We want to build a tracked, radio-driven fire robot with a water cannon. It goes to works brigades at warehouses, recycling halls and paper mills, to send in where the roof may come down. We'd assemble it in our own shop, about 60 a year, and parts plus labour should stay under $30,000 each.

It has to throw 40 L/s at 8 bar at the nozzle, as a jet or as fog, and reach 50 m. Lines can run up to 10 bar. Aim should go from level to 80° up and 80° to either side. Nobody will be there to put out legs, so it must stand on its own with the full jet level. It also has to drag 2 kN of hose, ideally while it's throwing. Brigades bring 80 mm hose with KYK 80 snap couplings (GB 12514.3), and some will want to fit their own cannon, so put it on a DN80 PN16 flange. The operator needs live pictures all the way round, with light, and a gas reading. It'll be soaked, so IP65, and its skin must survive working close to the fire.

It must fit a 1.1 m gate and a trailer bed 2.1 m long, stay under 1.4 m high (whip antennas aside) and under 650 kg. Give it 120 mm under the belly and at least 1 m/s. A charge should last two hours on scene, half an hour of that driving hard. A stop button on the machine must take the power from everything that moves, and letting it out mustn't start anything. Brigade workshops must be able to change the battery, a drive or a road wheel without opening the water pipes or lifting off the body.

The designer's answer:

**1. The jet sets the weight**

A throat of about 1,060 mm² passes 40 L/s at 8 bar. At 10 bar it pushes back with 2 × 1.0 MPa × 1,060 mm² = 2.1 kN. Fired level, that tips the robot about its last road wheels. I take a mass of 500 kg, centred about 416 mm ahead of those wheels: 500 × 9.81 × 0.416 = 2,040 Nm of righting moment. A light 350 kg machine would have 1,430 Nm and go over. So the hull is steel, which is also cheaper than aluminium, and the nose is a 25 mm plate that puts its weight ahead.

**2. The nozzle pivots low, ahead of its turntable**

An elevation joint stacked on the pan joint would lie near z 907. The jet would then tip with 2.1 × 0.907 = 1.9 kNm, 93 % of the righting moment. Instead, a cast arch carries the water over and down to an elevation axis at z 696, which gives 1,460 Nm. The price is a well in the body for the flange, and a nozzle that passes close over the ledges beside it, at z 615. Hung straight below, the sleeve's actuator would reach 99 mm down, to z 597, and allow level fire only within 30° of straight ahead. Turned 60° to the side, it comes no lower than the nozzle's head, at z 626. Beyond 30° of pan, the controller lets the nozzle dip below level only with its sleeve forward: drawn back at −3°, the head would touch the shell's corner.

**3. Two hoses, one pipe**

All 40 L/s through one 64 mm inlet would run at 12.4 m/s; two inlets halve that. Each has a check valve and a KYK 80 coupling. They join in an 88.9 × 3 stainless pipe that rises to the DN80 flange. The couplings stand 250 mm behind the tail, where a gloved hand reaches them and a wall can too; a guard for them isn't in the model yet and must be added.

**4. Two identical swivels**

The jet's line crosses both axes, so the reaction does not turn them. The drives move weight and seal friction: 9 kg of nozzle, elbow and water at 0.2 m asks 18 Nm, against 60 Nm rated. The worm's lead angle is atan(6.28 / (π × 24)) = 4.8°, so it locks itself and needs no brake. The bearings do feel the jet. The lower pan bearing takes the most, 2.1 × 201/44 = 9.6 kN radially with the nozzle about 55° up, plus up to 3.8 kN of water thrust, against about 21 kN static rating. Sharing spigot, wheel, worm, cap and housing gives 120 sets a year, which serves the cost aim.

**5. Drives along the walls**

Two in-line motor and reducer units across the hull would need about 2 × 395 = 790 mm; there are 568. So each 2 kW motor lies along its wall and drives a right-angle 28:1 reducer.

- Torque: 6.4 × 28, less losses, is 170 Nm. One sprocket turn moves 660 mm, so both tracks pull 2 × 170/0.105 = 3.2 kN.
- Need: 2 kN of hose and about 0.4 kN of rolling drag. A skid turn at friction 0.7 takes about 1 kN a track (0.7 × 4.9 × 0.86/4 ÷ 0.75).
- Shaft: 42CrMo4. At the 400 Nm peak its 30 mm end sees 75 MPa in torsion.
- Bearings: the outboard 6007 sees 3.8 × 83/36 = 8.8 kN at that peak, against about 10 kN static. This is the tightest place in the drive. Track tension comes on top and has only 10 × 36/83 − 3.8 = 0.5 kN left, so it must be worked out, and the drivers' peak lowered to suit, before the test.

**6. Sprung wheels, stiffer at the back**

Rigid wheels would be cheaper, but would pound the camera and lose grip on rubble. Each side has five wheels on arms with coil-over dampers. Under the level jet I estimate 1.6 kN on each last wheel, so 1.6 × 149/91 = 2.6 kN in its damper. The ordinary 60 N/mm spring reaches its bump stop at 2.2 kN, so the last pair gets 200 N/mm. The hull should then pitch about 2.5°, still to be tested, and the nozzle dips 3° to make up for it.

**7. A hull that opens below and behind**

- The 48 V, 80 Ah battery stands on the belly hatch's cover and is let down with it.
- The electrics are one drawer, 280 wide, between reducers that leave 288. It leaves through a 440 × 190 tail hatch, and the drives follow.
- The outer plates come off under the skirt. The two rear damper pins of each side lie behind it, so they have plain spigots there instead of bolts.

**8. A folded shell**

A moulded shell needs tools that 60 a year will not repay, and plastic suffers near fire. The shell is 2 mm DC01, folded and welded. Four fan sprays and one angled head, fed from the main pipe, wet it.

**9. Eyes above the body**

Camera and lamp sit either side of a pan-tilt head with a slip ring. A 2.2 Nm servo through 20:68 teeth gives 7.5 Nm before losses and 6 Nm rated. A 6 kg camera housing centred 34 mm off its axis asks 2 Nm. The gas probe sits in the rear cover's front.

**10. Stop and torque limits**

The stop button drops a latch relay that is to cut the track drives, cannon motors, camera servos and lens wiper, and the spring brakes close. Only the operator's reset draws it in again. The controller reads water pressure, nozzle angles and slope, and caps track torque so that jet and hose together stay under 1,700 Nm.

**How it is made**

- Hull, arm plates, hatches, shell: laser-cut, bent where needed, welded, powder coated. The arms' bearing seats are bored after welding.
- Pins, axles, shafts, wheels, rollers: turned.
- Three water bends: sand cast in A356, since no cutter reaches a curved bore. Joint faces are machined.
- Swivel housings and control box: milled from 6061.
- Worm wheels: phosphor bronze, turned, with ball-milled gaps.
- Camera head: turned 304, polished.
- Bought: tracks, dampers, motors, reducers, battery, valves, couplings, camera and lamp modules.

**Order of assembly**

1. Weld and coat the hull.
2. Fit pins, idler guides, shaft units, drives, sprockets and rollers.
3. Add arms with wheels and dampers, then the idlers. Run the idlers 35 mm back, lever the tracks on, fit the outer plates and tension.
4. Slide in the drawer; close lid and tail hatch; raise the battery.
5. Bolt on the welded pipework, tested at 16 bar.
6. Lower the shell, push it home against the nose bracket, shim its sides and screw it on.
7. Fit couplings, rear cover, cannon and camera. Cables part at plugs in the hull's lid.

**Check against the brief**

- 40 L/s at 8 bar: not shown yet. The throat passes it, but 10 bar lines leave 2 bar for losses, and at the 14 m/s of the 60 mm swivel bores one velocity head is 1.0 bar. The losses must be added up, and the bores widened if they pass 2 bar; then flow is to be tested.
- 50 m reach, jet and fog: to be tested, as is the sleeve's 400 N actuator at full pressure.
- Aim: −3° to 90°, ±90°, met. The level nozzle clears the ledges by 626 − 615 = 11 mm. The rails run low at the front, under z 603, since at z 641 they would stop the head. The front sprays end at z 624, under the slimmer sleeve at 639. Over one track, 500 × 9.81 × 0.375 = 1,840 Nm stands against the jet's 1,460; but 0.36 m ahead of the tracks' middle the jet swings the robot with 2.1 × 0.36 = 0.76 kNm. With nearly all weight on one track, friction of 0.7 resists with about 0.7 × 4.9 × 0.86/4 = 0.74, less while it also holds 2.1 kN sideways. So holding a level jet aside is missed: the cannon must stand nearer the middle, or weight or grip grow.
- Standing with the level jet: met against tipping on the flat, 2,040 against 1,460 Nm. Not sliding takes friction of 2.1/4.9 = 0.43, still to be measured on soaked floors.
- 2 kN of hose: met with the nozzle dry, 2.4 of 3.2 kN. Missed while throwing: (1,700 − 1,460)/0.532 leaves about 450 N at 10 bar, and about 970 N at 8 bar. Both at once, at 10 bar, ask 2.1 + 2 + 0.4 = 4.5 kN of tracks that pull 3.2. Would it do to drag the hose dry and then open the water?
- Hose couplings and DN80 PN16 flange: met. A brigade's own cannon would tip the robot with 2.1 kN level to one side above 1,840/2.1 = 876 mm, so its height must be checked.
- Radio drive, pictures all round, light, gas reading: met by layout; radio range to be tested.
- IP65 and heat: to be tested.
- Width 981 mm over the rails, length 1,876 mm with the nozzle level and its sleeve forward: met.
- Height: 1,140 mm, and 1,254 mm with the camera tilted fully: met.
- Mass: 500 kg planned. Even 550 kg would pass; to be weighed.
- Belly clearance: 137 mm under the screw heads, met.
- Speed: 1.18 m/s, met.
- Two hours: 0.5 h × 4.5 kW + 2 h × 0.48 kW = 3.2 kWh of 3.84; to be tested.
- Stop button: met by layout for cannon, camera head and lens wiper; to be tested. For the tracks it isn't shown: their contactor hangs on a transistor output of the board, and the circuit must let the relay cut its coil. On the camera's supply the 5 W wiper would stay live, so it hangs on the servos' line, which the relay cuts, at the cost of one more lead to the camera. That line then carries 2 × 1 + 0.2 = 2.2 A on its 3 A fuse.
- Battery, drive and wheel changes: met by layout; the drive's is to be tried, since its screws lie behind the sprocket.
- $30,000: not costed; part prices and shop hours for 60 a year must be added up. The folded shell, shared swivels and bought drives serve it.

design.py (build123d, millimetres) builds the pieces and their assembly, and ends with product, the parts list, where each made piece names the folder of its shop programs. Its other words: bodies: what moves as one, the first standing still; joins: how the copies of a body hold; joints: a tree, each at 0 in the pose drawn; stops: copies that meet at the end of a range; loops: pins that close a linkage; couples: gears, screws, belts and cables; springs: their two ends; cables: drawn only; order: each copy with the way it comes from, and how far; show: about six seconds of the product at work; carries: the load of its use; yearly: how many are made in a year; spec: the ratings, loads, sizes and flows of such a product; drives: what moves each axis; tools: tool points with their payload. Part 1 of 5:

FILE: design.py
"""Tracked firefighting robot: hull, running gear, shell, pipework, water monitor and pan-tilt camera. The nose points to -x."""

import math
from functools import cache

from build123d import *


SIDES = (-1, 1)

# Running gear. "Out" is measured from the middle of a track, away from the hull.
TRACK_Y, TRACK_WIDTH, TRACK_PITCH = 375, 150, 60
BELT, TREAD, LUG, CORD = 14, 12, 20, 7
WHEEL_D, BIG_WHEEL_D, ROLLER_D = 120, 148, 90
DISC_IN, DISC_OUT, DISC_DISH = 28, 55, 5
BOSS_D, BOSS_HALF = 58, 26
ARM, ARM_DROP, ARM_EYE = 187, 37, 102
ARM_SWING = 14  # from the loaded stance up to the damper's bump stop
LEAD_ARM, LEAD_EYE, LEAD_EYE_ANGLE = 148, 100, 149
ARM_PLATE, ARM_OUT, LEAD_OUT = 6, 16, 23
ARM_RELIEF, ARM_RELIEF_D = (72, 61), 80  # in the upper edge, for the damper's spring seat when the arm hangs on its rebound stop
HUB_D, HUB_LENGTH, PIN_D = 40, 39, 25
DAMPER, DAMPER_LEAN, LEAD_DAMPER, LEAD_DAMPER_LEAN = 150, 80, 125, 11
# Each damper's length, its spring's diameters, N/mm and N of preload, and the arm's drop to the rebound stop. The heavy one, on the last wheel, bears the jet
DAMPERS = {"Short damper": (LEAD_DAMPER, (25, 38), 80, 480, 5), "Damper": (DAMPER, (25, 38), 60, 320, 5), "Heavy damper": (DAMPER, (26, 42), 200, 200, 2)}
ANCHOR_D, ANCHOR_SHOULDER, ANCHOR_SPIGOT, UPPER_EYE, EYE_SLEEVE, EYE_PLAY, SET_COLLAR = 20, 28, 16, 20, 16, 0.3, (32, 14)
PIVOT_X, WHEEL_STEP = -330, 200
IDLER = (-505, 313)
IDLER_BACK = 35  # it gives 42 mm of slack to fit the track; 15 forward on the jack bolt take up 20
ROLLERS = ((-122, 343), (280, 320))
SPROCKET, SPROCKET_TEETH, SPROCKET_T, SPROCKET_PCD = (541, 240), 11, 15, 72
PLATE_OUT, PLATE_T, WALL_OUT = 60, 8, -83
GUIDE_X, GUIDE_LENGTH, GUIDE_BORE, GUIDE_NOSE, GUIDE_HALF, GUIDE_BOLTS, JACK_BOLT = -437, 120, 100, 45, 22, (61, 104), 80
IDLER_ROD_D, WIPER_SEAL, BUSH, GUIDE_SCREW, GUIDE_NIPPLE, IDLER_FLAT = 24.9, (24.6, 32, 5), (PIN_D, PIN_D + 3, 30), 42, 80, 40
PIN_FLAT, PIN_FLATS = 12, {34: 30, ANCHOR_SHOULDER: 24, 22: 19}  # spanner flats by the shoulder's diameter
DRIVE_PCD, MOTOR_PCD, REDUCER, REDUCER_WIDTH, REDUCER_NECK = 110, 130, 130, 140, 135
DRIVE_RATIO, DRIVE_PILOT, MOTOR_LENGTH = 28, 3, 255

# Hull
HULL_Y, HULL_WALL, TUB_T, SIDE_LAP = 292, 8, 4, 7
NOSE_T, BELLY_T = 25, 8  # the nose pushes through rubble and the belly rides over it; their weight lies ahead, against the jet
HULL = ((-620, 420), (-506, 154), (621, 154), (656, 420))  # outside of the nose, inside of floor and tail
DECK_Z, DECK_T, DECK_X, DECK_Y = 430, 10, (-632, 672), 298
HATCH_X, HATCH_Y, LID_T = (-222, 562), 240, 4
FOAM, LID_GAP = 3, 2  # a lid is screwed down on spacers in its gasket, which leave the foam squeezed by a third
TAIL_HATCH, TAIL_HATCH_Z, HATCH_RIM, HATCH_FRAME_T, TAIL_NOTCH = (440, 190), 288, 30, 8, (265, 420)  # the way out for the drawer of electrics and both drive units
BELLY_HATCH = (360, 476)  # the battery stands on its cover, and is let down with it when the robot is on stands
TOW_EYE, TOW_EYE_R, TOW_EYE_D = (710, 215), 32, 28  # a shackle stays 20 behind the tread
LID_SCREWS = [(-240 + 164 * i, s * 256) for i in range(6) for s in SIDES] + [(x, s * 85) for x in (-240, 580) for s in SIDES]
OUTRIGGERS, OUTRIGGER, OUTRIGGER_Y, MOUNT_HOLES, PAD_T = (-355, 517, 637), 40, 274, 70, 8
SHIM_T, SHIMS, MOUNT_FLOAT, MOUNT_LIP = 2, 2, 3, 26  # the nose screws place the shell; at the sides it is shimmed to suit, and the nuts float
NOSE_SCREWS, NOSE_SCREW_Z = [94 * (i - 2.5) for i in range(6)], 417
DRAIN_Y, DRAIN_Z = 120, 170
RAIL_Y, RAIL_T, BATTERY_X, BATTERY, TRAY_X, TRAY, TRAY_T, POST = 100, 12, -265, (300, 460, 225), 345, (400, 280), 6, 100
DRAWER_RAIL_Y, DRAWER_RAIL_H, DRAWER_NOTCH = 55, 42, 10  # the rails are level with the tail hatch's sill

# Shell: sizes to the inside of the sheet
SKIN, SKIN_R, LONG_FOLD_R = 2, 2, 4
SHELL_X, SHELL_Y, BAND_Z, LEDGE_Y, LEDGE_Z = 723, 473, 538, 351, 613
BROW_Z, BROW_RUN, NOSE_X, NOSE_Z, POD_Y, POD_Z, CHIN_X = 524, 1.5, -713, 396, 284, 393, -701
SKIRT_Z, SKIRT_STEP, SKIRT_KNEE, SKIRT_LOW, SKIRT_TUCK = 365, (10, 57), 305, 280, 8
TAIL_Z, TAIL_TOP = 472, 620
WELL_Y, WELL_Z, WELL_END = 187, 577, -125
LAMP_Y, LAMP_Z, LAMP_WINDOW, LAMP_DEPTH = 375, 462, (96, 74), 58
GRILLE, GRILLE_Z, GRILLE_SCREWS = (174, 78), 464, (156, 57)
RAIL_D, RAIL_WALL, RAIL_BEND, RAIL_STAND, RAIL_POST_D = 22, 2, 35, 36, 20
SIDE_RAIL = ((-575, 40), (-139, 40), (-4, 16), (617, 16))  # low enough at the front for the level nozzle to pass over, as is the front rail
SIDE_POSTS = ((-519, 40), (-196, 40), (46, 16), (323, 16), (606, 16))
FRONT_RAIL = ((-379, 65), (-272, 29), (272, 29), (379, 65))
SPRAYS = ((-415, 125), (382, 90))
COVER_Y, COVER_TOP_Y, COVER_Z, COVER_LEAN, COVER_CORNER = 343, 296, 765, 56, (121, 47)
COVER_KNEE, COVER_REAR_Z, COVER_SCREWS = 461, 694, (60, 320, 580)
RIDGE, RIDGE_Y, PANEL_X, PANEL_Y = (535, 808), 148, (496, 615), 176
ANTENNA, DECK_GLAND, PUCK, SENSOR_Z = (400, 220), (185, -255), (306, -197), 690

# Pipework
PIPE_D, PIPE_WALL, PIPE_BEND, TEE = 88.9, 3, 76, 86
PIPE_Z, INLET_Z, INLET_Y, MANIFOLD_X = 490, 532, 250, 380
G_THREAD, G_PITCH = 75.18, 2.309  # G2 1/2
SOCKET, VALVE, SCREWED, SEATED, NIPPLE, COUPLING = 44, 90, 22, 27, 329, 105
PUSH_RING_AT, PUSH_RING, PUSH_RING_STROKE = 42, 28, 14
FLANGE_D, FLANGE_PCD, FLANGE_HOLE, FLANGE_Z, FLANGE_T, FLANGE_GASKET = 200, 160, 18, 644, 15, 2  # DN80 PN16
PEDESTAL, PEDESTAL_T, LEG_Y, FOOT_BOLTS, STAND_X = 240, 8, 90, (130, 280), 222

# Monitor
PAN_X, PAN_Z, TILT_X, TILT_Z, ELEVATION = -366, 764, -530, 696, 42
SWIVEL_R, SWIVEL_H, LOBE_R, LOBE_ANGLES, BLOCK, BLOCK_HALF = 60, 77, 66, (26, 154, 235, 305), 54, 70
SWIVEL_BEARING, SWIVEL_SEATS, SWIVEL_PILOT, CLIP_ROOM, SEAL_BORE_Z, SWIVEL_SEAL_Z = (70, 100, 16), (-3, 41), 108, 91, 63, 68
PAN_SWEEP, ELEVATIONS, STOP_R, STOP_LUG = 90, (-3, 90), 63, 14  # the nozzle dips as far as the level jet pitches the hull
WORM_MODULE, WHEEL_TEETH, WORM_D, WORM_Z, WORM_BACKLASH, MOTOR_HOLES = 2, 48, 24, 27, 0.2, 43
WHEEL_RIM, WHEEL_FACE, WHEEL_ROOM = 102, 16, 104
SPIGOT_FACE, JOINT_D, JOINT_PCD, BACK_D, BACK_PCD, SEAL_GROOVE = -19, 110, 93, 118, 102, (76, 82.8, 1.9)
ELBOW_D, ELBOW_BORE, ELBOW_BEND, ELBOW_REACH = 86, 64, 50, 66
ARCH_D, ARCH_BORE, ARCH_BEND, BACK_T, SIDE_REACH, SIDE_RISE = 76, 62, 50, 12, 62, 82
ARCH_RIBS, ARCH_BEAD, RIB_R = (85, 150), 163, 5
NOZZLE_LENGTH, COLLAR_D, COLLAR, BARREL_D, HEAD_D, HEAD_AT, NOZZLE_STROKE, ROD_DROP = 280, 118, 64, 112, 139, 184, 25, 81
BOX, BOX_X, BOX_Y, BOX_Z, BOX_WALL, BOX_LID_T, BRACKET_T = (116, 216, 91), -350, -84, 850, 7, 4, 5
BOX_FLUTES, BOX_FLUTE_Z, BOX_FLUTE, UNIT_GASKET = [19 * i - 88 for i in range(9)], (52, 80), (10, 2.5), 2
GUARD_X, GUARD_Y, GUARD_Z, GUARD_SLOPE = -460, 52, (776, 900), 32

# Camera
CAMERA_X, CAMERA_PAD_T, CAMERA_FLANGE_D, CAMERA_FLANGE_T, CAMERA_PCD = 185, 8, 195, 6, 174
BASE_D, BASE_BORE, BASE_H, RING_D, RING_T = 150, 134, 99, 170, 13
COLUMN_D, COLUMN_BORE, COLUMN_H, CAMERA_AXIS_Z, HOUSING_Y = 134, 112, 182, 1054, 150
HOUSINGS = {"Camera": (120, 97, -165, 78), "Lamp": (104, 118, -75, 70)}  # diameter, front, rear, window
CAP_T, HOUSING_WALL, SHIELD_GAP, SHIELD_ARC, SHIELD_PEAK = 12, 4, 22, 126, 42
HOUSING_TUBE_WALL = 5  # as sold; both ends are bored out for their caps
GEAR_TEETH, PINION_TEETH, SERVO = 68, 20, (44, 64)
TILT_SPREAD = 0.2  # the tilt gears stand this much further apart, as their motor is on a bent bracket; the housings' weight keeps them on one flank
SLEW_BORE, SLEW_D, SLEW_T, SLEW_PCDS, SLEW_FLOOR, V_RING = 35, 95, 15, (45, 83), -8, (98, 112, 9)  # the pan axis's crossed roller bearing and its seal
REAR_SPIGOT, REAR_SEAT, REAR_SCREW, REAR_SEAL, REAR_SCREWS, MODULE_FOOT = 16, 18, 5.5, 11, (70, 180, 290), 66
SHIELD_TAIL, SHIELD_CORNER, RATING_PLATE, RATING_PLATE_ARC = 18, 24, (42, 80), 60
WIPER_DROP, WIPER_PARK = 84, 25

# What follows from these
GROUND = BELT + TREAD
PIVOT_Z = GROUND + WHEEL_D / 2 + ARM * math.sin(math.radians(ARM_DROP))
PIVOTS = [(PIVOT_X + i * WHEEL_STEP, PIVOT_Z) for i in range(4)]
LEAD_ANGLE = 180 + math.degrees(math.asin((PIVOT_Z - GROUND - BIG_WHEEL_D / 2) / LEAD_ARM))
SPROCKET_R = SPROCKET_TEETH * TRACK_PITCH / math.tau - CORD
FLOOR_Z, LID_Z, MOUNT_Z = HULL[1][1], DECK_Z + LID_GAP, DECK_Z + OUTRIGGER / 2
PIPE_RISE = math.degrees(math.atan2(INLET_Z - PIPE_Z, MANIFOLD_X - PAN_X - PIPE_BEND))
MAIN_PIPE = math.hypot(INLET_Z - PIPE_Z, MANIFOLD_X - PAN_X - PIPE_BEND) - TEE
RISER_Z = PIPE_Z + PIPE_BEND
WORM_Y = (WORM_MODULE * WHEEL_TEETH + WORM_D) / 2
TILT_Y = ELBOW_REACH - SPIGOT_FACE
ARCH_Y = TILT_Y + SWIVEL_H + SIDE_REACH
ARCH_SPAN, ARCH_FALL = math.hypot(TILT_X - PAN_X, ARCH_Y), PAN_Z + SWIVEL_H - TILT_Z - SIDE_RISE
ARCH_TURN = math.degrees(math.atan2(ARCH_Y, TILT_X - PAN_X))
BASE_Z = FLANGE_Z + 0.8 * FLANGE_GASKET
CAMERA_Z = COVER_Z + SKIN + CAMERA_PAD_T
RING_Z = CAMERA_Z + CAMERA_FLANGE_T + BASE_H
COLUMN_Z = RING_Z + 2 * RING_T
GEAR_SPAN = (GEAR_TEETH + PINION_TEETH) / 2
TILT_SPAN = GEAR_SPAN + TILT_SPREAD

PITCH = {3: 0.5, 4: 0.7, 5: 0.8, 6: 1, 8: 1.25, 10: 1.5, 12: 1.75, 16: 2}
TIGHT = 0.02  # an N7 seat is this much under its bearing, and a P9 seat under its key
EDGE_BREAK = 0.3  # on the cut edges of plate and sheet that a hand meets, before the coat
FOLD_TOLERANCE = 0.15  # of the profile, at the long open folds of shell and cover
DOWEL_HOLE = 6.02  # reamed: the dowel slips in
CLEAR = {3: 3.4, 4: 4.5, 5: 5.5, 6: 6.6, 8: 9, 10: 11, 12: 13.5}
LOW, HIGH = (Align.CENTER, Align.CENTER, Align.MIN), (Align.CENTER, Align.CENTER, Align.MAX)
CUT = Mode.SUBTRACT
X, Y, Z = Vector(1, 0, 0), Vector(0, 1, 0), Vector(0, 0, 1)


def polar(length, angle, start=(0, 0)):
    return (start[0] + length * math.cos(math.radians(angle)), start[1] + length * math.sin(math.radians(angle)))


def circle_of(diameter, count, start=0):
    return [polar(diameter / 2, start + 360 * i / count) for i in range(count)]


def corners(width, height):
    return [(a * width / 2, b * height / 2) for a in SIDES for b in SIDES]


def frame(at, z=Z, x=None):
    return Location(Plane(origin=at, z_dir=z, x_dir=x))


def hole(d, depth):
    """A hole down from each current location."""
    Cylinder(d / 2, depth, align=HIGH, mode=CUT)


def through(d, reach=30):
    Cylinder(d / 2, 2 * reach, mode=CUT)


def tapped(d, depth):
    """A blind thread, drilled three pitches deeper."""
    hole(d, depth)
    hole(round(d - PITCH[d] + 0.01, 1), depth + 3 * PITCH[d])


def lead_in(d, depth):
    """A 30 degree chamfer at the mouth of a bore, down from each current location."""
    Cone(d / 2, d / 2 + depth * math.tan(math.radians(30)), depth, align=HIGH, mode=CUT)


def sunk(d, depth):
    """Clearance hole with the countersink of ISO 10642."""
    hole(CLEAR[d], depth)
    Cone(d / 2, 1.12 * d, 0.62 * d, align=HIGH, mode=CUT)


def outline(*points, radius=0, plane=Plane.XY):
    with BuildSketch(plane) as sketch:
        turn = sum(a[0] * b[1] - a[1] * b[0] for a, b in zip(points, points[1:] + points[:1]))
        Polygon(*(points if turn > 0 else points[::-1]), align=None)
        if radius:
            fillet(sketch.vertices(), radius)
    return sketch.sketch


def stepped(start, outside, inside=None, edge=0.5):
    """Half section of a turned piece. A step is (diameter, end) or, as a cone, (first diameter, last diameter, end). Corners that face an end are chamfered."""
    def run(steps):
        points, z = [], start
        for *d, end in steps:
            points += [p for p in ((d[0] / 2, z), (d[-1] / 2, end)) if not points or p != points[-1]]
            z = end
        return points

    outer = run(outside)
    inner = run(inside or [(0, outside[-1][-1])])
    ring, points = outer + inner[::-1], []
    for i, (r, z) in enumerate(ring):
        (r0, z0), (r1, z1) = ring[i - 1], ring[(i + 1) % len(ring)]
        square = (r - r0) * (z1 - z) - (z - z0) * (r1 - r) > 0 and abs((r - r0) * (r1 - r) + (z - z0) * (z1 - z)) < 1e-9
        way = (z - z0) + (z1 - z)
        toward = -way if abs(z0 - z) < 1e-9 else way
        ahead = [p[0] for p in (outer if i < len(outer) else inner) if (p[1] - z) * toward > 1e-9]
        free = all(p <= r + 0.2 if i < len(outer) else p >= r - 0.2 for p in ahead)
        a, b = math.hypot(r - r0, z - z0), math.hypot(r1 - r, z1 - z)
        if edge and r > 0 and square and free and min(a, b) > 2.2 * edge:
            points += [(r + (r0 - r) * edge / a, z + (z0 - z) * edge / a), (r + (r1 - r) * edge / b, z + (z1 - z) * edge / b)]
        else:
            points.append((r, z))
    return outline(*points, plane=Plane.XZ)


def tangents(circles):
    """For circles (x, y, r) listed anticlockwise: the angle at which a band leaves each for the next."""
    return [math.degrees(math.atan2(b[1] - a[1], b[0] - a[0]) - math.acos((a[2] - b[2]) / math.dist(a[:2], b[:2]))) for a, b in zip(circles, circles[1:] + circles[:1])]


def band(circles, grow=0):
    """The face inside a band drawn round the circles."""
    leave = tangents(circles)
    with BuildSketch() as sketch:
        with BuildLine():
            for i, (x, y, r) in enumerate(circles):
                wrap, after = (leave[i] - leave[i - 1]) % 360, circles[(i + 1) % len(circles)]
                if 0.01 < wrap < 359:
                    ThreePointArc(*[polar(r + grow, leave[i - 1] + wrap * k / 2, (x, y)) for k in range(3)])
                Line(polar(r + grow, leave[i], (x, y)), polar(after[2] + grow, leave[i], after))
        make_face()
    return sketch.sketch


def folded(t, radius, out, *facets):
    """Sheet metal, t thick, grown outward from flat facets. The first is a list of corners and faces toward out;
    each further one is (the facet that it is folded from, corners), with its first two corners on the fold."""
    loops, normals, trims, folds = [], [], [[] for _ in facets], []
    for k, facet in enumerate(facets):
        points = [Vector(p) for p in (facet[1] if k else facet)]
        normal = sum((a.cross(b) for a, b in zip(points, points[1:] + points[:1])), Vector()).normalized()
        if k:
            a, b, base = points[0], points[1], facet[0]
            along = (b - a).normalized()
            onward = normal.cross(along)
            back = normals[base].cross(along)
            if not loops[base].is_inside((a + b) / 2 + back * 0.5):
                back = -back
            sense = normals[base].dot(along.cross(back))
            normal = along.cross(onward) * -sense
            angle, convex = math.radians(onward.get_angle(-back)), onward.dot(normals[base]) < 0
            setback = (radius + (0 if convex else t)) * math.tan(angle / 2)
            trims[base].append((a - along * 0.95 * t, b + along * 0.95 * t, back, setback))
            trims[k].append((a - along * 500, b + along * 500, onward, setback))
            folds.append((base, k, a, b, along, back, onward, setback, angle, convex))
        elif normal.dot(Vector(out)) < 0:
            normal = -normal
        loops.append(Face(Wire.make_polygon(points)))
        normals.append(normal)
    for k, cuts in enumerate(trims):
        for a, b, way, setback in cuts:
            loops[k] = loops[k].cut(Face(Wire.make_polygon([a - way * 0.01, b - way * 0.01, b + way * setback, a + way * setback]))).faces().sort_by(SortBy.AREA)[-1]
    solids = [Solid.extrude(face, normal * t) for face, normal in zip(loops, normals)]
    for base, k, a, b, along, back, onward, setback, angle, convex in folds:
        spans = [[(Vector(v) - a).dot(along) for v in loops[i].vertices() if abs((Vector(v) - a).dot(way) - setback) < 1e-4] for i, way in ((base, back), (k, onward))]
        spans[0] = [u for u in spans[0] if -3 * t < u < (b - a).length + 3 * t]
        p, q = (a + back * setback + along * u for u in (max(map(min, spans)), min(map(max, spans))))
        n = normals[base]
        hinge = Axis(p + n * (-radius if convex else radius + t), (-back).cross(onward))
        solids.append(Solid.revolve(Face(Wire.make_polygon([p, q, q + n * t, p + n * t])), math.degrees(angle), hinge))
    return solids[0].fuse(*solids[1:], tol=1e-4).clean() if folds else solids[0]


def strip(t, radius, half, out, *points):
    """Sheet bent along a line of (x, z) points, reaching half to each side in y."""
    facets = [[(a[0], -half, a[1]), (a[0], half, a[1]), (b[0], half, b[1]), (b[0], -half, b[1])] for a, b in zip(points, points[1:])]
    return folded(t, radius, out, facets[0], *enumerate(facets[1:]))


def teeth(module, count, backlash, helix=0):
    """Outline of an involute gear with a tooth on +x."""
    module /= math.cos(math.radians(helix))
    pitch = module * count / 2
    base, tip, root = pitch * math.cos(math.radians(20)), pitch + module, pitch - 1.25 * module

    def half(r):
        press = math.acos(min(base / r, 1))
        return math.degrees((math.pi * module / 2 - backlash) / (2 * pitch) + math.tan(math.radians(20)) - math.radians(20) - math.tan(press) + press)

    flank = (max(root, base), pitch, tip)
    with BuildSketch() as sketch:
        with BuildLine():
            for i in range(count):
                at = 360 * i / count
                for s in SIDES:
                    ThreePointArc(*[polar(r, at + s * half(r)) for r in flank])
                    if root < base:
                        Line(polar(root, at + s * half(base)), polar(base, at + s * half(base)))
                Line(polar(tip, at - half(tip)), polar(tip, at + half(tip)))
                Line(polar(root, at + half(root)), polar(root, at + 360 / count - half(root)))
        make_face()
    return sketch.sketch


# ---------------------------------------------------------------- standard parts

HEAD_D_OF = {3: 5.5, 4: 7, 5: 8.5, 6: 10, 8: 13, 10: 16}
KEY_OF = {3: 2.5, 4: 3, 5: 4, 6: 5, 8: 6, 10: 8}
FLATS_OF = {4: (7, 2.8), 6: (10, 4), 8: (13, 5.3), 10: (16, 6.4), 12: (18, 7.5), 16: (24, 10), 22: (27, 6)}


def hexagon(flats, plane=Plane.XY):
    with BuildSketch(plane) as sketch:
        RegularPolygon(flats / 2, 6, major_radius=False)
    return sketch.sketch


@cache
def make_screw(standard, d, length):
    with BuildPart() as screw:
        Cylinder(d / 2, length, align=HIGH)
        if standard == "ISO4762":
            revolve(stepped(0, [(HEAD_D_OF[d], 0.9 * d), (HEAD_D_OF[d], HEAD_D_OF[d] - 0.17 * d, d)], edge=0), Axis.Z)
            extrude(hexagon(KEY_OF[d], Plane.XY.offset(d)), -0.55 * d, mode=CUT)
        elif standard == "ISO7380":
            rim = {3: 5.7, 4: 7.6, 5: 9.5, 6: 10.5}[d]
            revolve(stepped(0, [(rim, 0.08 * d), (rim, 0.9 * rim, 0.22 * d), (0.9 * rim, 0.45 * rim, 0.55 * d)], edge=0), Axis.Z)
            extrude(hexagon(0.6 * d, Plane.XY.offset(0.55 * d)), -0.35 * d, mode=CUT)
        elif standard == "ISO10642":
            Cone(d / 2, 1.12 * d, 0.62 * d, align=HIGH)
            extrude(hexagon(0.62 * d), -0.4 * d, mode=CUT)
        elif standard == "ISO4026":
            extrude(hexagon(0.5 * d), -0.4 * d, mode=CUT)
        elif standard in ("ISO4017", "DIN931"):
            extrude(hexagon(FLATS_OF[d][0]), FLATS_OF[d][1])
        else:
            rim = {10: 22.3, 12: 26.6}[d]
            revolve(stepped(0, [(rim, 1.5), (rim, 1.4 * d, 3.5)], edge=0), Axis.Z)
            extrude(hexagon({10: 15, 12: 16}[d]), {10: 9.7, 12: 11.5}[d])
    return screw.part


@cache
def make_nut(d, height, collar=0):
    with BuildPart() as nut:
        extrude(hexagon(FLATS_OF[d][0]), height)
        if collar:
            Cylinder(0.7 * d, height + collar, align=LOW)
        through(d)
    return nut.part


WELD_NUTS = {6: (18.5, 7)}  # ISO 21670: flange and height


@cache
def make_weld_nut(d):
    with BuildPart() as nut:
        extrude(hexagon(FLATS_OF[d][0]), WELD_NUTS[d][1])
        Cylinder(WELD_NUTS[d][0] / 2, d / 4, align=LOW)
        through(d)
    return nut.part


CAGE_NUT = (22, 22, 8)


@cache
def make_cage_nut():
    with BuildPart() as nut:
        Box(*CAGE_NUT, align=LOW)
        fillet(nut.edges().filter_by(Axis.X).group_by(Axis.Z)[-1], 2)
        through(6)
    return nut.part


@cache
def make_set_collar():
    d, width = SET_COLLAR
    with BuildPart() as collar:
        revolve(stepped(0, [(d, width)], [(ANCHOR_D, width)]), Axis.Z)
        with Locations(frame((d / 2, 0, width / 2), X)):
            hole(6, d / 2)
    return collar.part


@cache
def make_eye_bolt():
    with BuildPart() as bolt:
        revolve(stepped(-12, [(6, 0), (17, 3), (17, 10, 6)], edge=0), Axis.Z)
        with Locations(frame((0, 0, 16), Y, Z)):
            Torus(11.5, 2.5)
    return bolt.part


@cache
def make_ring(bore, outside, width):
    """Bushes, lip seals, the inner ring of a bearing."""
    with BuildPart() as ring:
        revolve(stepped(0, [(outside, width)], [(bore, width)], edge=0.3), Axis.Z)
    return ring.part


def make_inner_ring(bore, outside, width):
    return make_ring(bore, bore + 0.32 * (outside - bore), width)


@cache
def make_outer_ring(bore, outside, width):
    shield, race = bore + 0.32 * (outside - bore) + 0.2, outside - 0.32 * (outside - bore)
    with BuildPart() as ring:
        revolve(stepped(0, [(outside, width)], [(race, 0.3), (shield, width - 0.3), (race, width)], edge=0.3), Axis.Z)
    return ring.part


@cache
def make_o_ring(bore, cord):
    with BuildPart() as ring:
        Torus((bore + cord) / 2, cord / 2)
    return ring.part


@cache
def make_circlip(groove, width, lug, t):
    with BuildPart() as clip:
        revolve(stepped(0, [(groove + 2 * width, t)], [(groove, t)], edge=0), Axis.Z, 340)
        for start in (0, 325):
            revolve(Rot(0, 0, start) * stepped(0, [(groove + 2 * lug, t)], [(groove, t)], edge=0), Axis.Z, 15)
    return clip.part


@cache
def make_key(length, width, height):
    with BuildPart() as key:
        with BuildSketch(Plane.YZ):
            SlotOverall(length, width, rotation=90)
        extrude(amount=height)
    return key.part


def keyway(length, width, floor, at):
    """The seat of a key on the +x side of a shaft."""
    with BuildSketch(Plane.YZ.offset(floor)) as sketch:
        with Locations((0, at)):
            SlotOverall(length, width, rotation=90)
    return sketch.sketch


@cache
def make_gland(d):
    flats, neck, dome, height, bore = {12: (15, 11.9, 16.7, 22, 6.5), 16: (19, 15.2, 21.2, 25, 10)}[d]
    with BuildPart() as gland:
        revolve(stepped(-8, [(d, 0), (neck, 5.5), (dome, height - 5), (dome, neck, height)], edge=0), Axis.Z)
        extrude(hexagon(flats), 3.5)
        through(bore)
    return gland.part


@cache
def make_unit(length, width, height, ear, holes, d):
    """A bought box on a foot plate with two ears; holes: their spacing along and across."""
    with BuildPart() as unit:
        Box(length, width, height, align=LOW)
        fillet(unit.edges().filter_by(Axis.Z), 4)
        Box(length + 2 * ear, width, 3, align=LOW)
        with Locations(*set(corners(*holes))):
            through(CLEAR[d], 3)
    return unit.part


# ---------------------------------------------------------------- hull

WHEELS = [polar(ARM, -ARM_DROP, p) for p in PIVOTS]
EYES = [polar(ARM_EYE, -ARM_DROP, p) for p in PIVOTS]
LEAD_WHEEL, LEAD_EYE_AT = polar(LEAD_ARM, LEAD_ANGLE, PIVOTS[0]), polar(LEAD_EYE, LEAD_EYE_ANGLE, PIVOTS[0])
ANCHORS = [polar(LEAD_DAMPER, LEAD_DAMPER_LEAN, LEAD_EYE_AT)] + [polar(DAMPER, DAMPER_LEAN, e) for e in EYES]
NOSE_UP = Vector(HULL[0][0] - HULL[1][0], 0, HULL[0][1] - FLOOR_Z).normalized()
NOSE_OUT = NOSE_UP.cross(Y)
NOSE_AT = frame((HULL[1][0], 0, FLOOR_Z), NOSE_OUT, -Y)
DRAINS = [(s * DRAIN_Y, (DRAIN_Z - FLOOR_Z) / NOSE_UP.Z) for s in SIDES]
TAIL_RUN = Vector(HULL[3][0] - HULL[2][0], 0, HULL[3][1] - FLOOR_Z).normalized()
TAIL_HATCH_AT = frame(Vector(HULL[2][0], 0, FLOOR_Z) + TAIL_RUN * ((TAIL_HATCH_Z - FLOOR_Z) / TAIL_RUN.Z), Y.cross(TAIL_RUN), Y) * Pos(0, 0, TUB_T)
BELLY_AT = Pos(BATTERY_X, 0, FLOOR_Z)
HATCHES = {"tail": (TAIL_HATCH, (3, 2)), "belly": (BELLY_HATCH, (4, 5))}  # opening, and spaces between the screws along each side
BATTERY_SCREWS, DRAWER_SCREWS = (BATTERY[0] + 24, 2 * RAIL_Y), [(TRAY[0] / 2 - 10, s * DRAWER_RAIL_Y) for s in SIDES]
LID_SOCKETS = {name: (140 - 40 * i, s * 130) for s, names in ((-1, ("left antenna", "charger", "position", "camera", "gas sensor", "monitor", "left lamp")),
                                                               (1, ("right antenna", "stop", "power", "spray valve", "pressure", "speaker", "right lamp"))) for i, name in enumerate(names)}
LID_BREATHER = (180, 130)  # the sealed hull and its battery breathe here, sheltered by the rear cover
LID_X, LID_Y = (HATCH_X[0] - 33, HATCH_X[1] + 33), HATCH_Y + 31


@cache
def make_hull_tub():
    with BuildPart() as tub:
        add(strip(TUB_T, 5, HULL_Y - HULL_WALL, -Z, (HULL[1][0] - TUB_T, FLOOR_Z), *HULL[2:]))
        with BuildSketch(TAIL_HATCH_AT):
            RectangleRounded(*TAIL_HATCH, 12)
        extrude(amount=-TUB_T, mode=CUT)
        with BuildSketch(BELLY_AT):
            RectangleRounded(*BELLY_HATCH, 12)
            with Locations(*hatch_screws("belly")):
                Circle(4)
        extrude(amount=-TUB_T, mode=CUT)
    return tub.part


@cache
def make_hull_nose():
    """It leans between floor and deck, and its square edges leave a vee for each weld."""
    length = (HULL[0][1] - FLOOR_Z + NOSE_T * NOSE_OUT.Z) / NOSE_UP.Z
    with BuildPart() as nose:
        Box(2 * (HULL_Y - HULL_WALL), length, NOSE_T, align=(Align.CENTER, Align.MIN, Align.MAX))
        with Locations(*DRAINS):
            hole(10, NOSE_T)
    return nose.part


def hatch_screws(hatch):
    (width, height), (across, up) = HATCHES[hatch]
    return [((width + HATCH_RIM) * (i / across - 0.5), (height + HATCH_RIM) * (k / up - 0.5)) for i in range(across + 1) for k in range(up + 1) if i in (0, across) or k in (0, up)]


@cache
def make_hatch_plate(hatch, t, holes, opening):
    """Frame, gasket and cover of a hatch.."""
    size = HATCHES[hatch][0]
    with BuildPart() as plate:
        with BuildSketch():
            RectangleRounded(size[0] + 2 * HATCH_RIM, size[1] + 2 * HATCH_RIM, 12)
            if opening:
                RectangleRounded(*size, 12, mode=CUT)
        extrude(amount=t)
        with Locations(*hatch_screws(hatch)):
            through(holes)
    return plate.part


@cache
def make_hull_side():
    with BuildPart() as side:
        extrude(outline(*[(x - SIDE_LAP if x < 0 else x + TUB_T + SIDE_LAP, z if z > FLOOR_Z else z - 8) for x, z in HULL]), HULL_WALL / 2, both=True)
        extrude(band([(HULL[2][0] - 15, TOW_EYE[1], 55), (*TOW_EYE, TOW_EYE_R)]), HULL_WALL / 2, both=True)
        with Locations(TOW_EYE):
            through(TOW_EYE_D)
        with Locations(*PIVOTS, *ANCHORS, *ROLLERS):
            through(16.3)
        with Locations(*[(GUIDE_X + x, IDLER[1]) for x in GUIDE_BOLTS]):
            through(12.2)
        with Locations(SPROCKET):
            through(80.4)
            with Locations(*circle_of(DRIVE_PCD, 6)):
                through(CLEAR[8])
    return side.part


@cache
def make_deck():
    with BuildPart() as deck:
        with BuildSketch():
            with Locations((sum(DECK_X) / 2, 0)):
                RectangleRounded(DECK_X[1] - DECK_X[0], 2 * DECK_Y, 6)
            with Locations((sum(HATCH_X) / 2, 0)):
                RectangleRounded(HATCH_X[1] - HATCH_X[0], 2 * HATCH_Y, 12, mode=CUT)
        extrude(amount=-DECK_T)
        with Locations(*LID_SCREWS):
            through(6)
        with Locations(*[(PAN_X + x, y) for x, y in corners(*FOOT_BOLTS)]):
            through(10)
    return deck.part


def lid_connector(name):
    return "Charge connector" if name == "charger" else "Antenna connector" if name.endswith("antenna") else "Lid connector"


@cache
def make_lid():
    with BuildPart() as lid:
        with BuildSketch():
            with Locations((sum(LID_X) / 2, 0)):
                RectangleRounded(LID_X[1] - LID_X[0], 2 * LID_Y, 12)
        extrude(amount=LID_T)
        with Locations(*LID_SCREWS):
            through(CLEAR[6])
        for name, place in LID_SOCKETS.items():
            with Locations(place):
                through(FITTINGS[lid_connector(name)][1][0])
        with Locations(LID_BREATHER):
            through(FITTINGS["Hull breather"][1][0])
    return lid.part


@cache
def make_lid_gasket():
    with BuildPart() as gasket:
        with BuildSketch():
            with Locations((sum(LID_X) / 2, 0)):
                RectangleRounded(LID_X[1] - LID_X[0], 2 * LID_Y, 12)
                RectangleRounded(HATCH_X[1] - HATCH_X[0], 2 * HATCH_Y, 12, mode=CUT)
        extrude(amount=FOAM)
        with Locations(*LID_SCREWS):
            through(12.4)
    return gasket.part


@cache
def make_battery_rail():
    with BuildPart() as rail:
        Box(BATTERY_SCREWS[0] + 24, 30, RAIL_T, align=LOW)
        with GridLocations(BATTERY_SCREWS[0], 0, 2, 1):
            through(6)
    return rail.part


@cache
def make_floor_rail():
    """It stands on edge. Pushed home, the drawer is wedged down under its hook, and one screw by the hatch holds it there."""
    home, end, top = DRAWER_NOTCH - TRAY[0] / 2, HULL[2][0] - TRAY_X - 10, DRAWER_RAIL_H
    hook = [(home + x, top + TRAY_T + up) for x, up in ((-4, -1), (12, 3), (12, 14), (-20, 14))]
    with BuildPart() as rail:
        extrude(outline((hook[-1][0], 0), (end, 0), (end, top - 4), (end - 12, top), (hook[0][0], top), *hook), RAIL_T / 2, both=True)
        with Locations(frame((DRAWER_SCREWS[0][0], top, 0), Y)):
            tapped(6, 14)
    return rail.part


NOSE_BRACKET_Z = 392


@cache
def make_nose_bracket():
    root = HULL[1][0] + (NOSE_BRACKET_Z + TUB_T - FLOOR_Z) * NOSE_UP.X / NOSE_UP.Z
    with BuildPart() as bracket:
        add(strip(TUB_T, 4, 255, -Z, (root, NOSE_BRACKET_Z + TUB_T), (NOSE_X + TUB_T, NOSE_BRACKET_Z + TUB_T), (NOSE_X + TUB_T, NOSE_SCREW_Z + 10)))
        with Locations(*[frame((NOSE_X, y, NOSE_SCREW_Z), -X) for y in NOSE_SCREWS]):
            hole(7, TUB_T)
        with Locations(*[frame((NOSE_X, s * GRILLE_SCREWS[0] / 2, GRILLE_Z - GRILLE_SCREWS[1] / 2), -X) for s in SIDES]):
            hole(32, TUB_T)  # room for the speaker's ears
    return bracket.part


OUTRIGGER_LENGTH = SHELL_Y - PAD_T - SHIMS * SHIM_T - TUB_T - OUTRIGGER_Y


@cache
def make_outrigger():
    with BuildPart() as tube:
        with BuildSketch():
            RectangleRounded(OUTRIGGER, OUTRIGGER, 6)
            RectangleRounded(OUTRIGGER - 6, OUTRIGGER - 6, 3, mode=CUT)
        extrude(amount=OUTRIGGER_LENGTH)
    return tube.part


@cache
def make_outrigger_plate():
    """Its lip leans inward, and guides the shell down."""
    half = OUTRIGGER / 2 + 8
    with BuildPart() as plate:
        add(strip(TUB_T, 5, MOUNT_HOLES / 2 + 16, Z, (-half, 0), (half, 0), polar(MOUNT_LIP, -30, (half, 0))))
        with GridLocations(0, MOUNT_HOLES, 1, 2):
            through(6 + 2 * MOUNT_FLOAT)
    return plate.part


@cache
def make_shell_pad(t):
    """The pad, and its shims.."""
    with BuildPart() as pad:
        with BuildSketch():
            RectangleRounded(MOUNT_HOLES + 32, OUTRIGGER, 4)
        extrude(amount=t)
        with GridLocations(MOUNT_HOLES, 0, 2, 1):
            through(9)
    return pad.part


LOWER_UNITS = {"Motor driver": ([(-75, -66), (-75, 66)], (170, 110, 55), 12, (182, 80)), "Converter": ([(105, -62)], (120, 90, 40), 12, (132, 60)),
               "Contactor": ([(105, 20)], (54, 54, 72), 12, (66, 0)), "Fuse holder": ([(105, 85)], (90, 36, 36), 12, (102, 0))}
UPPER_UNITS = {"Data radio": ([(-100, -70)], (110, 70, 26), 10, (120, 0)), "Video transmitter": ([(-100, 70)], (110, 70, 30), 10, (120, 0)),
               "Inclinometer": ([(70, 108)], (50, 40, 24), 10, (60, 0))}
CONTROL_BOARD, CONTROL_BOARD_AT, DRIVER_BOARD, BOARD_INSET = (160, 130), (60, 0), (84, 130), 5
TRAY_POSTS, TRAY_HOLE = corners(TRAY[0] - 20, TRAY[1] - 20), (168, 0)


CONTROL_PLUGS = {"left lamp": (-64, -53), "monitor": (-44, -53), "gas sensor": (-28, -53), "position": (-12, -53), "camera": (14, -53), "camera drives": (31, -53), "monitor drives": (46, -53),
                 "right lamp": (-56, 53), "speaker": (-42, 53), "spray valve": (-24, 53), "pressure": (-11, 53), "stop": (14, 53), "contactor": (34, 53), "data radio": (-68, -20), "video": (-68, 20),
                 "left drive": (68, -34), "right drive": (68, -18), "supply": (68, 14), "inclinometer": (68, 36)}
DRIVER_PLUGS = {"drives": (-25, 56), "receiver": (-9, 56), "toggles": (14, 56), "actuator": (-24, -52), "pan motor": (-6, -52), "elevation motor": (22, -52), "pan sensor": (-22, -40), "elevation sensor": (22, -40)}


def board_holes(size):
    """At the corners, and in the middle of each long side."""
    a, b = (length / 2 - BOARD_INSET for length in size)
    return corners(2 * a, 2 * b) + [p for s in SIDES for p, length in zip(((0, s * b), (s * a, 0)), size) if length > 100]


def make_tray_unit(name):
    _, size, ear, holes = {**LOWER_UNITS, **UPPER_UNITS}[name]
    return make_unit(*size, ear, holes, 4)


def unit_screws(units):
    return [(x + a, y + b) for places, _, _, holes in units.values() for x, y in places for a, b in sorted(set(corners(*holes)))]


@cache
def make_tray(upper):
    with BuildPart() as tray:
        with BuildSketch():
            RectangleRounded(*TRAY, 8)
        extrude(amount=TRAY_T)
        with Locations(*unit_screws(UPPER_UNITS if upper else LOWER_UNITS)):
            through(4)
        with Locations(*TRAY_POSTS):
            through(CLEAR[6] if upper else 6)
        if upper:
            with Locations(CONTROL_BOARD_AT), Locations(*board_holes(CONTROL_BOARD)):
                through(3)
            with Locations(TRAY_HOLE):
                through(40)
        else:
            for s in SIDES:
                extrude(Pos(-TRAY[0] / 2, s * DRAWER_RAIL_Y) * outline((0, -RAIL_T), (DRAWER_NOTCH, -RAIL_T / 2 - 1), (DRAWER_NOTCH, RAIL_T / 2 + 1), (0, RAIL_T)), TRAY_T, mode=CUT)
        with Locations(*DRAWER_SCREWS):
            through(11 if upper else CLEAR[6])
    return tray.part


@cache
def make_post(d, flats, length, stud):
    """Hexagon spacer with a stud below and a thread above."""
    with BuildPart() as post:
        extrude(hexagon(flats), length)
        Cylinder(d / 2, stud, align=HIGH)
        with Locations((0, 0, length)):
            hole(d, 2.2 * d)
    return post.part


@cache
def make_board(size):
    with BuildPart() as board:
        Box(*size, 1.6, align=LOW)
        with Locations(*board_holes(size)):
            through(3.2)
    return board.part


# ---------------------------------------------------------------- running gear

TRACK_RUN = [(*LEAD_WHEEL, BIG_WHEEL_D / 2), (*WHEELS[-1], WHEEL_D / 2), (*SPROCKET, SPROCKET_R), *[(*p, ROLLER_D / 2) for p in ROLLERS[::-1]], (*IDLER, BIG_WHEEL_D / 2)]  # 48 pitches at the cords


def track_stations():
    """Half pitches along the track's cords, from the lowest point of the first wheel: point on the inner face and outward angle."""
    leave, legs = tangents(TRACK_RUN), []
    for i, (x, y, r) in enumerate(TRACK_RUN):
        after = TRACK_RUN[(i + 1) % len(TRACK_RUN)]
        a, b = polar(r, leave[i], (x, y)), polar(after[2], leave[i], after)
        wrap = (leave[(i + 1) % len(TRACK_RUN)] - leave[i]) % 360
        legs += [(math.dist(a, b), a, b, leave[i], 0), (math.radians(wrap) * (after[2] + CORD), after, None, leave[i], wrap)]
    total = sum(leg[0] for leg in legs)
    count, stations = 2 * round(total / TRACK_PITCH), []
    for k in range(count):
        run = (k + 0.5) * total / count
        for length, a, b, angle, wrap in legs:
            if run <= length:
                f = run / length
                stations.append(((a[0] + (b[0] - a[0]) * f, a[1] + (b[1] - a[1]) * f) if b else polar(a[2], angle + wrap * f, a), angle + wrap * f))
                break
            run -= length
    return stations


STATIONS = track_stations()
SPROCKET_PHASE = min(STATIONS[::2], key=lambda s: abs((s[1] + 180) % 360 - 190) + 10 * abs(math.dist(s[0], SPROCKET) - SPROCKET_R))[1]


@cache
def make_track():
    """Endless rubber track: sprocket holes between steel bars, two rows of guide lugs, staggered tread blocks."""
    places = [Location((*p, 0), angle) for p, angle in STATIONS]
    with BuildPart(mode=Mode.PRIVATE) as lug:
        extrude(outline((3, -13), (3, 13), (-LUG, 5), (-LUG, -5)), 7, both=True)
    with BuildPart(mode=Mode.PRIVATE) as block:
        extrude(outline((BELT - 4, -17), (BELT + TREAD, -10), (BELT + TREAD, 10), (BELT - 4, 17)), 30, both=True)
    with BuildPart() as track:
        extrude(band(TRACK_RUN, BELT), TRACK_WIDTH / 2, both=True)
        extrude(band(TRACK_RUN), TRACK_WIDTH / 2, both=True, mode=CUT)
        with Locations(*places[::2]):
            Box(44, 40, 20, mode=CUT)
        with Locations(*[p * Pos(0, 0, s * 18) for p in places[1::2] for s in SIDES]):
            add(lug.part)
        with Locations(*[p * Pos(0, 0, SIDES[k % 2] * (TRACK_WIDTH / 2 - 30)) for k, p in enumerate(places)]):
            add(block.part)
    return track.part


@cache
def make_wheel_disc(d):
    face = DISC_OUT - DISC_DISH
    with BuildPart() as disc:
        revolve(stepped(BOSS_HALF, [(28, DISC_IN), (d, DISC_OUT)], [(20, face), (d - 16, DISC_OUT)], 0.8), Axis.Z)
        if d == BIG_WHEEL_D:
            with BuildSketch():
                with PolarLocations(49, 6, 15):
                    SlotOverall(32, 17, rotation=90)
            extrude(amount=DISC_OUT, mode=CUT)
        else:
            with Locations(*circle_of(64, 6)):
                through(12, DISC_OUT)
    return disc.part


@cache
def make_wheel_axle():
    end, seat = DISC_OUT - DISC_DISH - 0.5, BOSS_HALF - 14
    with BuildPart() as axle:
        revolve(stepped(-end, [(19.96, -BOSS_HALF), (20, -seat), (26, seat), (20, BOSS_HALF), (19.96, end)]), Axis.Z)
        with Locations(frame((0, 0, end)), frame((0, 0, -end), -Z)):
            tapped(12, 22)
    return axle.part


@cache
def make_wheel_boss():
    with BuildPart() as boss:
        revolve(stepped(-BOSS_HALF, [(BOSS_D, BOSS_HALF)], [(47 - TIGHT, 14 - BOSS_HALF), (40, BOSS_HALF - 14), (47 - TIGHT, BOSS_HALF)]), Axis.Z)
    return boss.part


@cache
def make_arm_hub():
    with BuildPart() as hub:
        revolve(stepped(-HUB_LENGTH / 2, [(HUB_D, HUB_LENGTH / 2)], [(PIN_D + 3, HUB_LENGTH / 2)]), Axis.Z)
    return hub.part


@cache
def make_arm_plate():
    with BuildPart() as plate:
        extrude(band([(0, 0, 27), (ARM, 0, 20)]), ARM_PLATE / 2, both=True)
        through(HUB_D + 0.3)
        with Locations((ARM, 0)):
            through(BOSS_D + 0.1)
        with Locations((ARM_EYE, 0)):
            through(10.3)
        with Locations(ARM_RELIEF):
            through(ARM_RELIEF_D)
    return plate.part


@cache
def make_crank_plate():
    wheel, eye = polar(LEAD_ARM, LEAD_ANGLE), polar(LEAD_EYE, LEAD_EYE_ANGLE)
    with BuildPart() as plate:
        extrude(band([(0, 0, 27), (*eye, 15), (*wheel, 21)]), ARM_PLATE / 2, both=True)
        through(HUB_D + 0.3)
        with Locations(wheel):
            through(BOSS_D + 0.1)
        with Locations(eye):
            through(10.3)
        with BuildSketch():
            with Locations((-62, 2)):
                SlotOverall(42, 20)
        extrude(amount=ARM_PLATE, both=True, mode=CUT)
    return plate.part


@cache
def make_pin(shoulder, journal, start, end, spigot=0):
    """Pivot pins, damper anchors and roller axles: a tapped pilot in the hull wall, a shoulder with spanner flats, a journal, and a thread or a spigot at its end.."""
    tip = [(spigot, end + PLATE_T - 3), (spigot, spigot - 2, end + PLATE_T - 1)] if spigot else []
    with BuildPart() as pin:
        revolve(stepped(WALL_OUT - 5, [(16, WALL_OUT), (shoulder, start), (journal, end), *tip]), Axis.Z)
        with Locations(*[(s * (PIN_FLATS[shoulder] / 2 + 3), 0, WALL_OUT) for s in SIDES]):
            Box(6, shoulder, PIN_FLAT, align=LOW, mode=CUT)
        with Locations(frame((0, 0, WALL_OUT - 5), -Z), *([] if spigot else [frame((0, 0, end))])):
            tapped(10, 20)
    return pin.part


EYE_SIDE = UPPER_EYE / 2 + EYE_PLAY
FRONT_ANCHORS, REAR_ANCHORS = ANCHORS[:3], ANCHORS[3:]


def make_pivot_pin():
    return make_pin(34, PIN_D - 0.05, -PLATE_OUT, PLATE_OUT)


def make_anchor_pin():
    return make_pin(ANCHOR_SHOULDER, ANCHOR_D - 0.05, -EYE_SIDE, PLATE_OUT)


def make_rear_anchor_pin():
    """Behind the skirt it has no bolt: the outer plate, the collar and the damper's eye slide off it, and drop inside the skirt."""
    return make_pin(ANCHOR_SHOULDER, ANCHOR_D - 0.05, -EYE_SIDE, PLATE_OUT, ANCHOR_SPIGOT)


def make_roller_axle():
    """The inner rings slip onto it. It ends short of the outer one, so that the bolt clamps both rings and their spacer."""
    return make_pin(22, 16.98, -DISC_OUT, DISC_OUT - 0.5)

@cache
def make_spacer(bore, d, length):
    with BuildPart() as spacer:
        revolve(stepped(0, [(d, length)], [(bore, length)]), Axis.Z)
    return spacer.part


def make_anchor_spacer():
    return make_spacer(ANCHOR_D + 0.5, ANCHOR_D + 6, PLATE_OUT - EYE_SIDE)


@cache
def make_roller():
    """One seat is deeper than its bearing, so that the spacer alone sets the two apart."""
    end = DISC_OUT
    with BuildPart() as roller:
        revolve(stepped(-end, [(ROLLER_D, -DISC_IN), (44, DISC_IN), (ROLLER_D, end)], [(35 - TIGHT, 10 - end), (25, end - 10.3), (35 - TIGHT, end)]), Axis.Z)
    return roller.part


@cache
def make_roller_spacer():
    end = DISC_OUT - 10
    with BuildPart() as spacer:
        revolve(stepped(-end, [(22, 4 - end), (24, end - 4), (22, end)], [(17.2, end)], 0.2), Axis.Z)
    return spacer.part


def fork_gap(kind):
    return 2 * (LEAD_OUT if kind == "Short damper" else ARM_OUT) - ARM_PLATE


@cache
def make_eye_sleeve(kind):
    """The bolt clamps it between the arm's plates, and the damper's lined eye rocks on its chrome."""
    with BuildPart() as sleeve:
        revolve(stepped(-fork_gap(kind) / 2, [(EYE_SLEEVE - 0.1, fork_gap(kind) / 2)], edge=0.2), Axis.Z)
        through(10.2)
    return sleeve.part


IDLER_ROD = GUIDE_X + GUIDE_BORE - IDLER_BACK - IDLER[0]
GUIDE_BORES = ((WIPER_SEAL[1], WIPER_SEAL[2]), (BUSH[1], WIPER_SEAL[2] + BUSH[2]), (IDLER_ROD_D + 0.2, GUIDE_BORE))


@cache
def make_idler_rod():
    """Hard chromed. Its flat stays behind the wiper, in the grease."""
    with BuildPart() as rod:
        revolve(stepped(24, [(IDLER_ROD_D, IDLER_ROD - 3), (IDLER_ROD_D, IDLER_ROD_D - 2, IDLER_ROD)]), Axis.Z)
        Cylinder(BOSS_D / 2, 30, rotation=(0, 90, 0), mode=CUT)
        with Locations((10.5, 0, IDLER_ROD)):
            Box(5, 30, IDLER_FLAT, align=(Align.MIN, Align.CENTER, Align.MAX), mode=CUT)
    return rod.part


@cache
def make_idler_guide():
    """Its nose stands between the idler's discs when the idler is run back."""
    with BuildPart() as guide:
        extrude(outline((0, GUIDE_HALF), (0, -GUIDE_HALF), (GUIDE_NOSE, -GUIDE_HALF), (GUIDE_NOSE, WALL_OUT), (GUIDE_LENGTH, WALL_OUT), (GUIDE_LENGTH, GUIDE_HALF), plane=Plane.XZ), 19, both=True)
        fillet(guide.edges().filter_by(Axis.Y).sort_by_distance((GUIDE_NOSE, 0, -GUIDE_HALF))[0], 10)
        with Locations(frame((0, 0, 0), -X)):
            for d, depth in GUIDE_BORES:
                hole(d, depth)
        with Locations(frame((GUIDE_LENGTH, 0, 0), X)):
            hole(16, GUIDE_LENGTH - GUIDE_BORE)
        with Locations((GUIDE_SCREW, 0, GUIDE_HALF), (GUIDE_NIPPLE, 0, GUIDE_HALF)):
            hole(8, GUIDE_HALF)
        with Locations(*[frame((x, 0, WALL_OUT), -Z) for x in GUIDE_BOLTS]):
            tapped(12, 18)
    return guide.part


@cache
def make_outer_plate():
    top, dip = 312, 255
    lobes = [p for x, _ in ANCHORS[2:4] for p in ((x - 40, dip), (x - 29, top), (x + 29, top), (x + 42, dip))]
    last = ANCHORS[4][0]
    with BuildPart() as plate:
        extrude(outline((-380, 185), (-366, 232), (-322, 297), (-272, top), (ANCHORS[1][0] + 33, top), (ANCHORS[1][0] + 45, dip), *lobes, (last - 40, dip), (last - 29, top), (last + 26, top),
                        (last + 26, 264), (324, 222), (316, 172), (270, 158), (228, 172), (-286, 170), (-330, 154), (-366, 160), radius=12), PLATE_T / 2, both=True)
        with Locations(*PIVOTS, *FRONT_ANCHORS):
            through(CLEAR[10])
        with Locations(*REAR_ANCHORS):
            through(ANCHOR_SPIGOT + 0.3)
    return plate.part


@cache
def make_pivot_cap():
    with BuildPart() as cap:
        revolve(stepped(0, [(50, 7), (50, 46, 9)]), Axis.Z)
        with Locations((0, 0, 9)):
            sunk(10, 9)
    return cap.part


def arm_range(kind):
    return [-DAMPERS[kind][-1], ARM_SWING]


def damper_strokes(kind):
    """How far the damper opens and closes as its arm swings down and up from the loaded stance."""
    if kind == "Short damper":
        return [abs(LEAD_DAMPER - math.dist(ANCHORS[0], polar(LEAD_EYE, LEAD_EYE_ANGLE - swing, PIVOTS[0]))) for swing in arm_range(kind)]
    return [abs(DAMPER - math.dist(ANCHORS[1], polar(ARM_EYE, swing - ARM_DROP, PIVOTS[0]))) for swing in arm_range(kind)]


def damper_seats(kind):
    return (23, LEAD_DAMPER - 23) if kind == "Short damper" else (23, DAMPER - 41)


@cache
def make_damper_body(kind):
    """From the upper eye along +z."""
    stroke, seat = sum(damper_strokes(kind)), max(DAMPERS[kind][1]) + 2
    with BuildPart() as body:
        revolve(stepped(11, [(18, 18), (seat, 23), (23, 42 + stroke)], [(0, 28), (18.1, 36 + stroke), (10.1, 42 + stroke)], 0), Axis.Z)
        Cylinder(ANCHOR_D / 2 + 5, UPPER_EYE, rotation=(90, 0, 0))
        Cylinder(ANCHOR_D / 2, UPPER_EYE, rotation=(90, 0, 0), mode=CUT)
    return body.part


@cache
def make_damper_rod(kind):
    length, stroke, seat = DAMPERS[kind][0], damper_strokes(kind)[1], damper_seats(kind)[1]
    with BuildPart() as rod:
        revolve(stepped(28 + stroke, [(18, 36 + stroke), (10, seat - 6), (22, seat), (38, seat + 5), (16, length - 9)], edge=0), Axis.Z)
        with Locations((0, 0, length)):
            Cylinder(EYE_SLEEVE / 2 + 5, fork_gap(kind) - 2 * EYE_PLAY, rotation=(90, 0, 0))
            Cylinder(EYE_SLEEVE / 2, fork_gap(kind), rotation=(90, 0, 0), mode=CUT)
    return rod.part


def make_damper_spring(kind):
    return make_ring(*DAMPERS[kind][1], damper_seats(kind)[1] - damper_seats(kind)[0])


@cache
def make_sprocket():
    root, tip = SPROCKET_R - 0.2, SPROCKET_R + 19
    with BuildPart() as sprocket:
        with BuildSketch() as shape:
            Circle(root)
            with PolarLocations(0, SPROCKET_TEETH):
                Polygon((root - 5, -14.5), (tip, -6), (tip, 6), (root - 5, 14.5), align=None)
            fillet([v for v in shape.vertices() if abs(math.hypot(v.X, v.Y) - root) < 0.1 and min(abs(math.degrees(math.atan2(v.Y, v.X))), 9) > 1], 8)
            fillet([v for v in shape.vertices() if math.hypot(v.X, v.Y) > tip - 1], 4)
            with PolarLocations(69, 6, 30):
                SlotOverall(42, 24, rotation=90, mode=CUT)
        extrude(amount=SPROCKET_T / 2, both=True)
        through(50.3)
        with Locations(*circle_of(SPROCKET_PCD, 6)):
            through(CLEAR[10])
    return sprocket.part


@cache
def make_sprocket_hub():
    with BuildPart() as hub:
        revolve(stepped(-30, [(52, -20), (94, -SPROCKET_T / 2), (50, 16)], [(32, 16)]), Axis.Z)
        Box(19.3, 10, 80, align=(Align.MIN, Align.CENTER, Align.CENTER), mode=CUT)
        with Locations(*circle_of(SPROCKET_PCD, 6)):
            through(10)
    return hub.part


@cache
def make_end_washer():
    with BuildPart() as washer:
        Cylinder(24, 5, align=LOW)
        through(CLEAR[12])
    return washer.part


DRIVE_SEATS = (-90, -54)


@cache
def make_drive_shaft():
    inner, outer = DRIVE_SEATS
    with BuildPart() as shaft:
        revolve(stepped(-165, [(29.98, -96), (35, inner - 1.6), (33, inner), (35, outer + 14), (42, -30), (31.98, 15)]), Axis.Z)
        extrude(keyway(40, 10 - TIGHT, 11, -7.5), 10, mode=CUT)
        extrude(keyway(50, 8 - TIGHT, 11, -135), 10, mode=CUT)
        with Locations((0, 0, 15)):
            tapped(12, 18)
    return shaft.part


@cache
def make_shaft_housing():
    inner, outer = DRIVE_SEATS
    with BuildPart() as housing:
        revolve(stepped(WALL_OUT - HULL_WALL - DRIVE_PILOT, [(80, WALL_OUT), (128, WALL_OUT + 12), (84, -32)], [(62 - TIGHT, inner + 14), (54, outer), (62 - TIGHT, -32)]), Axis.Z)
        revolve(stepped(WALL_OUT, [(94, WALL_OUT + 2.3)], [(86, WALL_OUT + 2.3)], 0), Axis.Z, mode=CUT)
        with Locations(*circle_of(DRIVE_PCD, 6)):
            through(CLEAR[8], 100)
    return housing.part


@cache
def make_reducer_case():
    with BuildPart() as case:
        Box(REDUCER, REDUCER, REDUCER_WIDTH, align=HIGH)
        fillet(case.edges().filter_by(Axis.Z), 14)
        with Locations(frame((-REDUCER_NECK, 0, -REDUCER_WIDTH / 2), -X, Y)):
            Cylinder(50, REDUCER_NECK - REDUCER / 2, align=HIGH)
            Box(110, 110, 18, align=HIGH)
            hole(95, 5)
            hole(40.2, REDUCER_NECK)
            with Locations(*circle_of(MOTOR_PCD, 4, 45)):
                hole(8, 18)
        hole(50.2, REDUCER_WIDTH - 10)
        hole(80.05, DRIVE_PILOT + 1)
        with Locations(*circle_of(DRIVE_PCD, 6)):
            hole(8, 20)
    return case.part


@cache
def make_keyed_sleeve(d, length, bore, depth, key, key_top):
    """A reducer's hollow shaft, open toward +z.."""
    with BuildPart() as sleeve:
        Cylinder(d / 2, length, align=HIGH)
        hole(bore, depth)
        Box(key_top, key, depth, align=(Align.MIN, Align.CENTER, Align.MAX), mode=CUT)
    return sleeve.part


@cache
def make_motor_stator():
    with BuildPart() as motor:
        revolve(stepped(-4, [(95, 0), (108, 170), (104, 225), (84, MOTOR_LENGTH)], [(19.2, 20), (60.2, 160), (0, MOTOR_LENGTH)], 0), Axis.Z)
        with BuildSketch():
            RectangleRounded(110, 110, 8)
            Circle(30, mode=CUT)
        extrude(amount=12)
        with Locations(*circle_of(MOTOR_PCD, 4, 45)):
            through(CLEAR[8], 12)
    return motor.part


@cache
def make_motor_rotor():
    with BuildPart() as rotor:
        revolve(stepped(-45, [(19, 20.2), (60, 159.8)], edge=0), Axis.Z)
        extrude(keyway(30, 6, 6, -26), 6)
    return rotor.part


# ---------------------------------------------------------------- shell

def brow_x(z):
    return -SHELL_X + (z - BROW_Z) * BROW_RUN


def brow_z(x):
    return BROW_Z + (x + SHELL_X) / BROW_RUN


def tail_x(z):
    return SHELL_X + (TAIL_TOP - SHELL_X) * (z - TAIL_Z) / (LEDGE_Z - TAIL_Z)


BROW_UP = Vector(BROW_RUN, 0, 1).normalized()
BROW_OUT = BROW_UP.cross(Y)
COVER_BASE = LEDGE_Z + SKIN
LEDGE_OPENING, COVER_SCREW_Y, RIB_X, RIB_DEPTH, RIB_T = 250, 272, 65, 40, 4


def on_brow(y, up, height=0):
    return Vector(-SHELL_X, y, BROW_Z) + BROW_UP * up + BROW_OUT * (SKIN + height)


def shoulder_out(s):
    return Vector(0, s * (LEDGE_Z - BAND_Z), SHELL_Y - LEDGE_Y).normalized()


def on_shoulder(s, x, up, height=0):
    return Vector(x, s * SHELL_Y, BAND_Z) + Vector(0, s * (LEDGE_Y - SHELL_Y), LEDGE_Z - BAND_Z).normalized() * up + shoulder_out(s) * (SKIN + height)
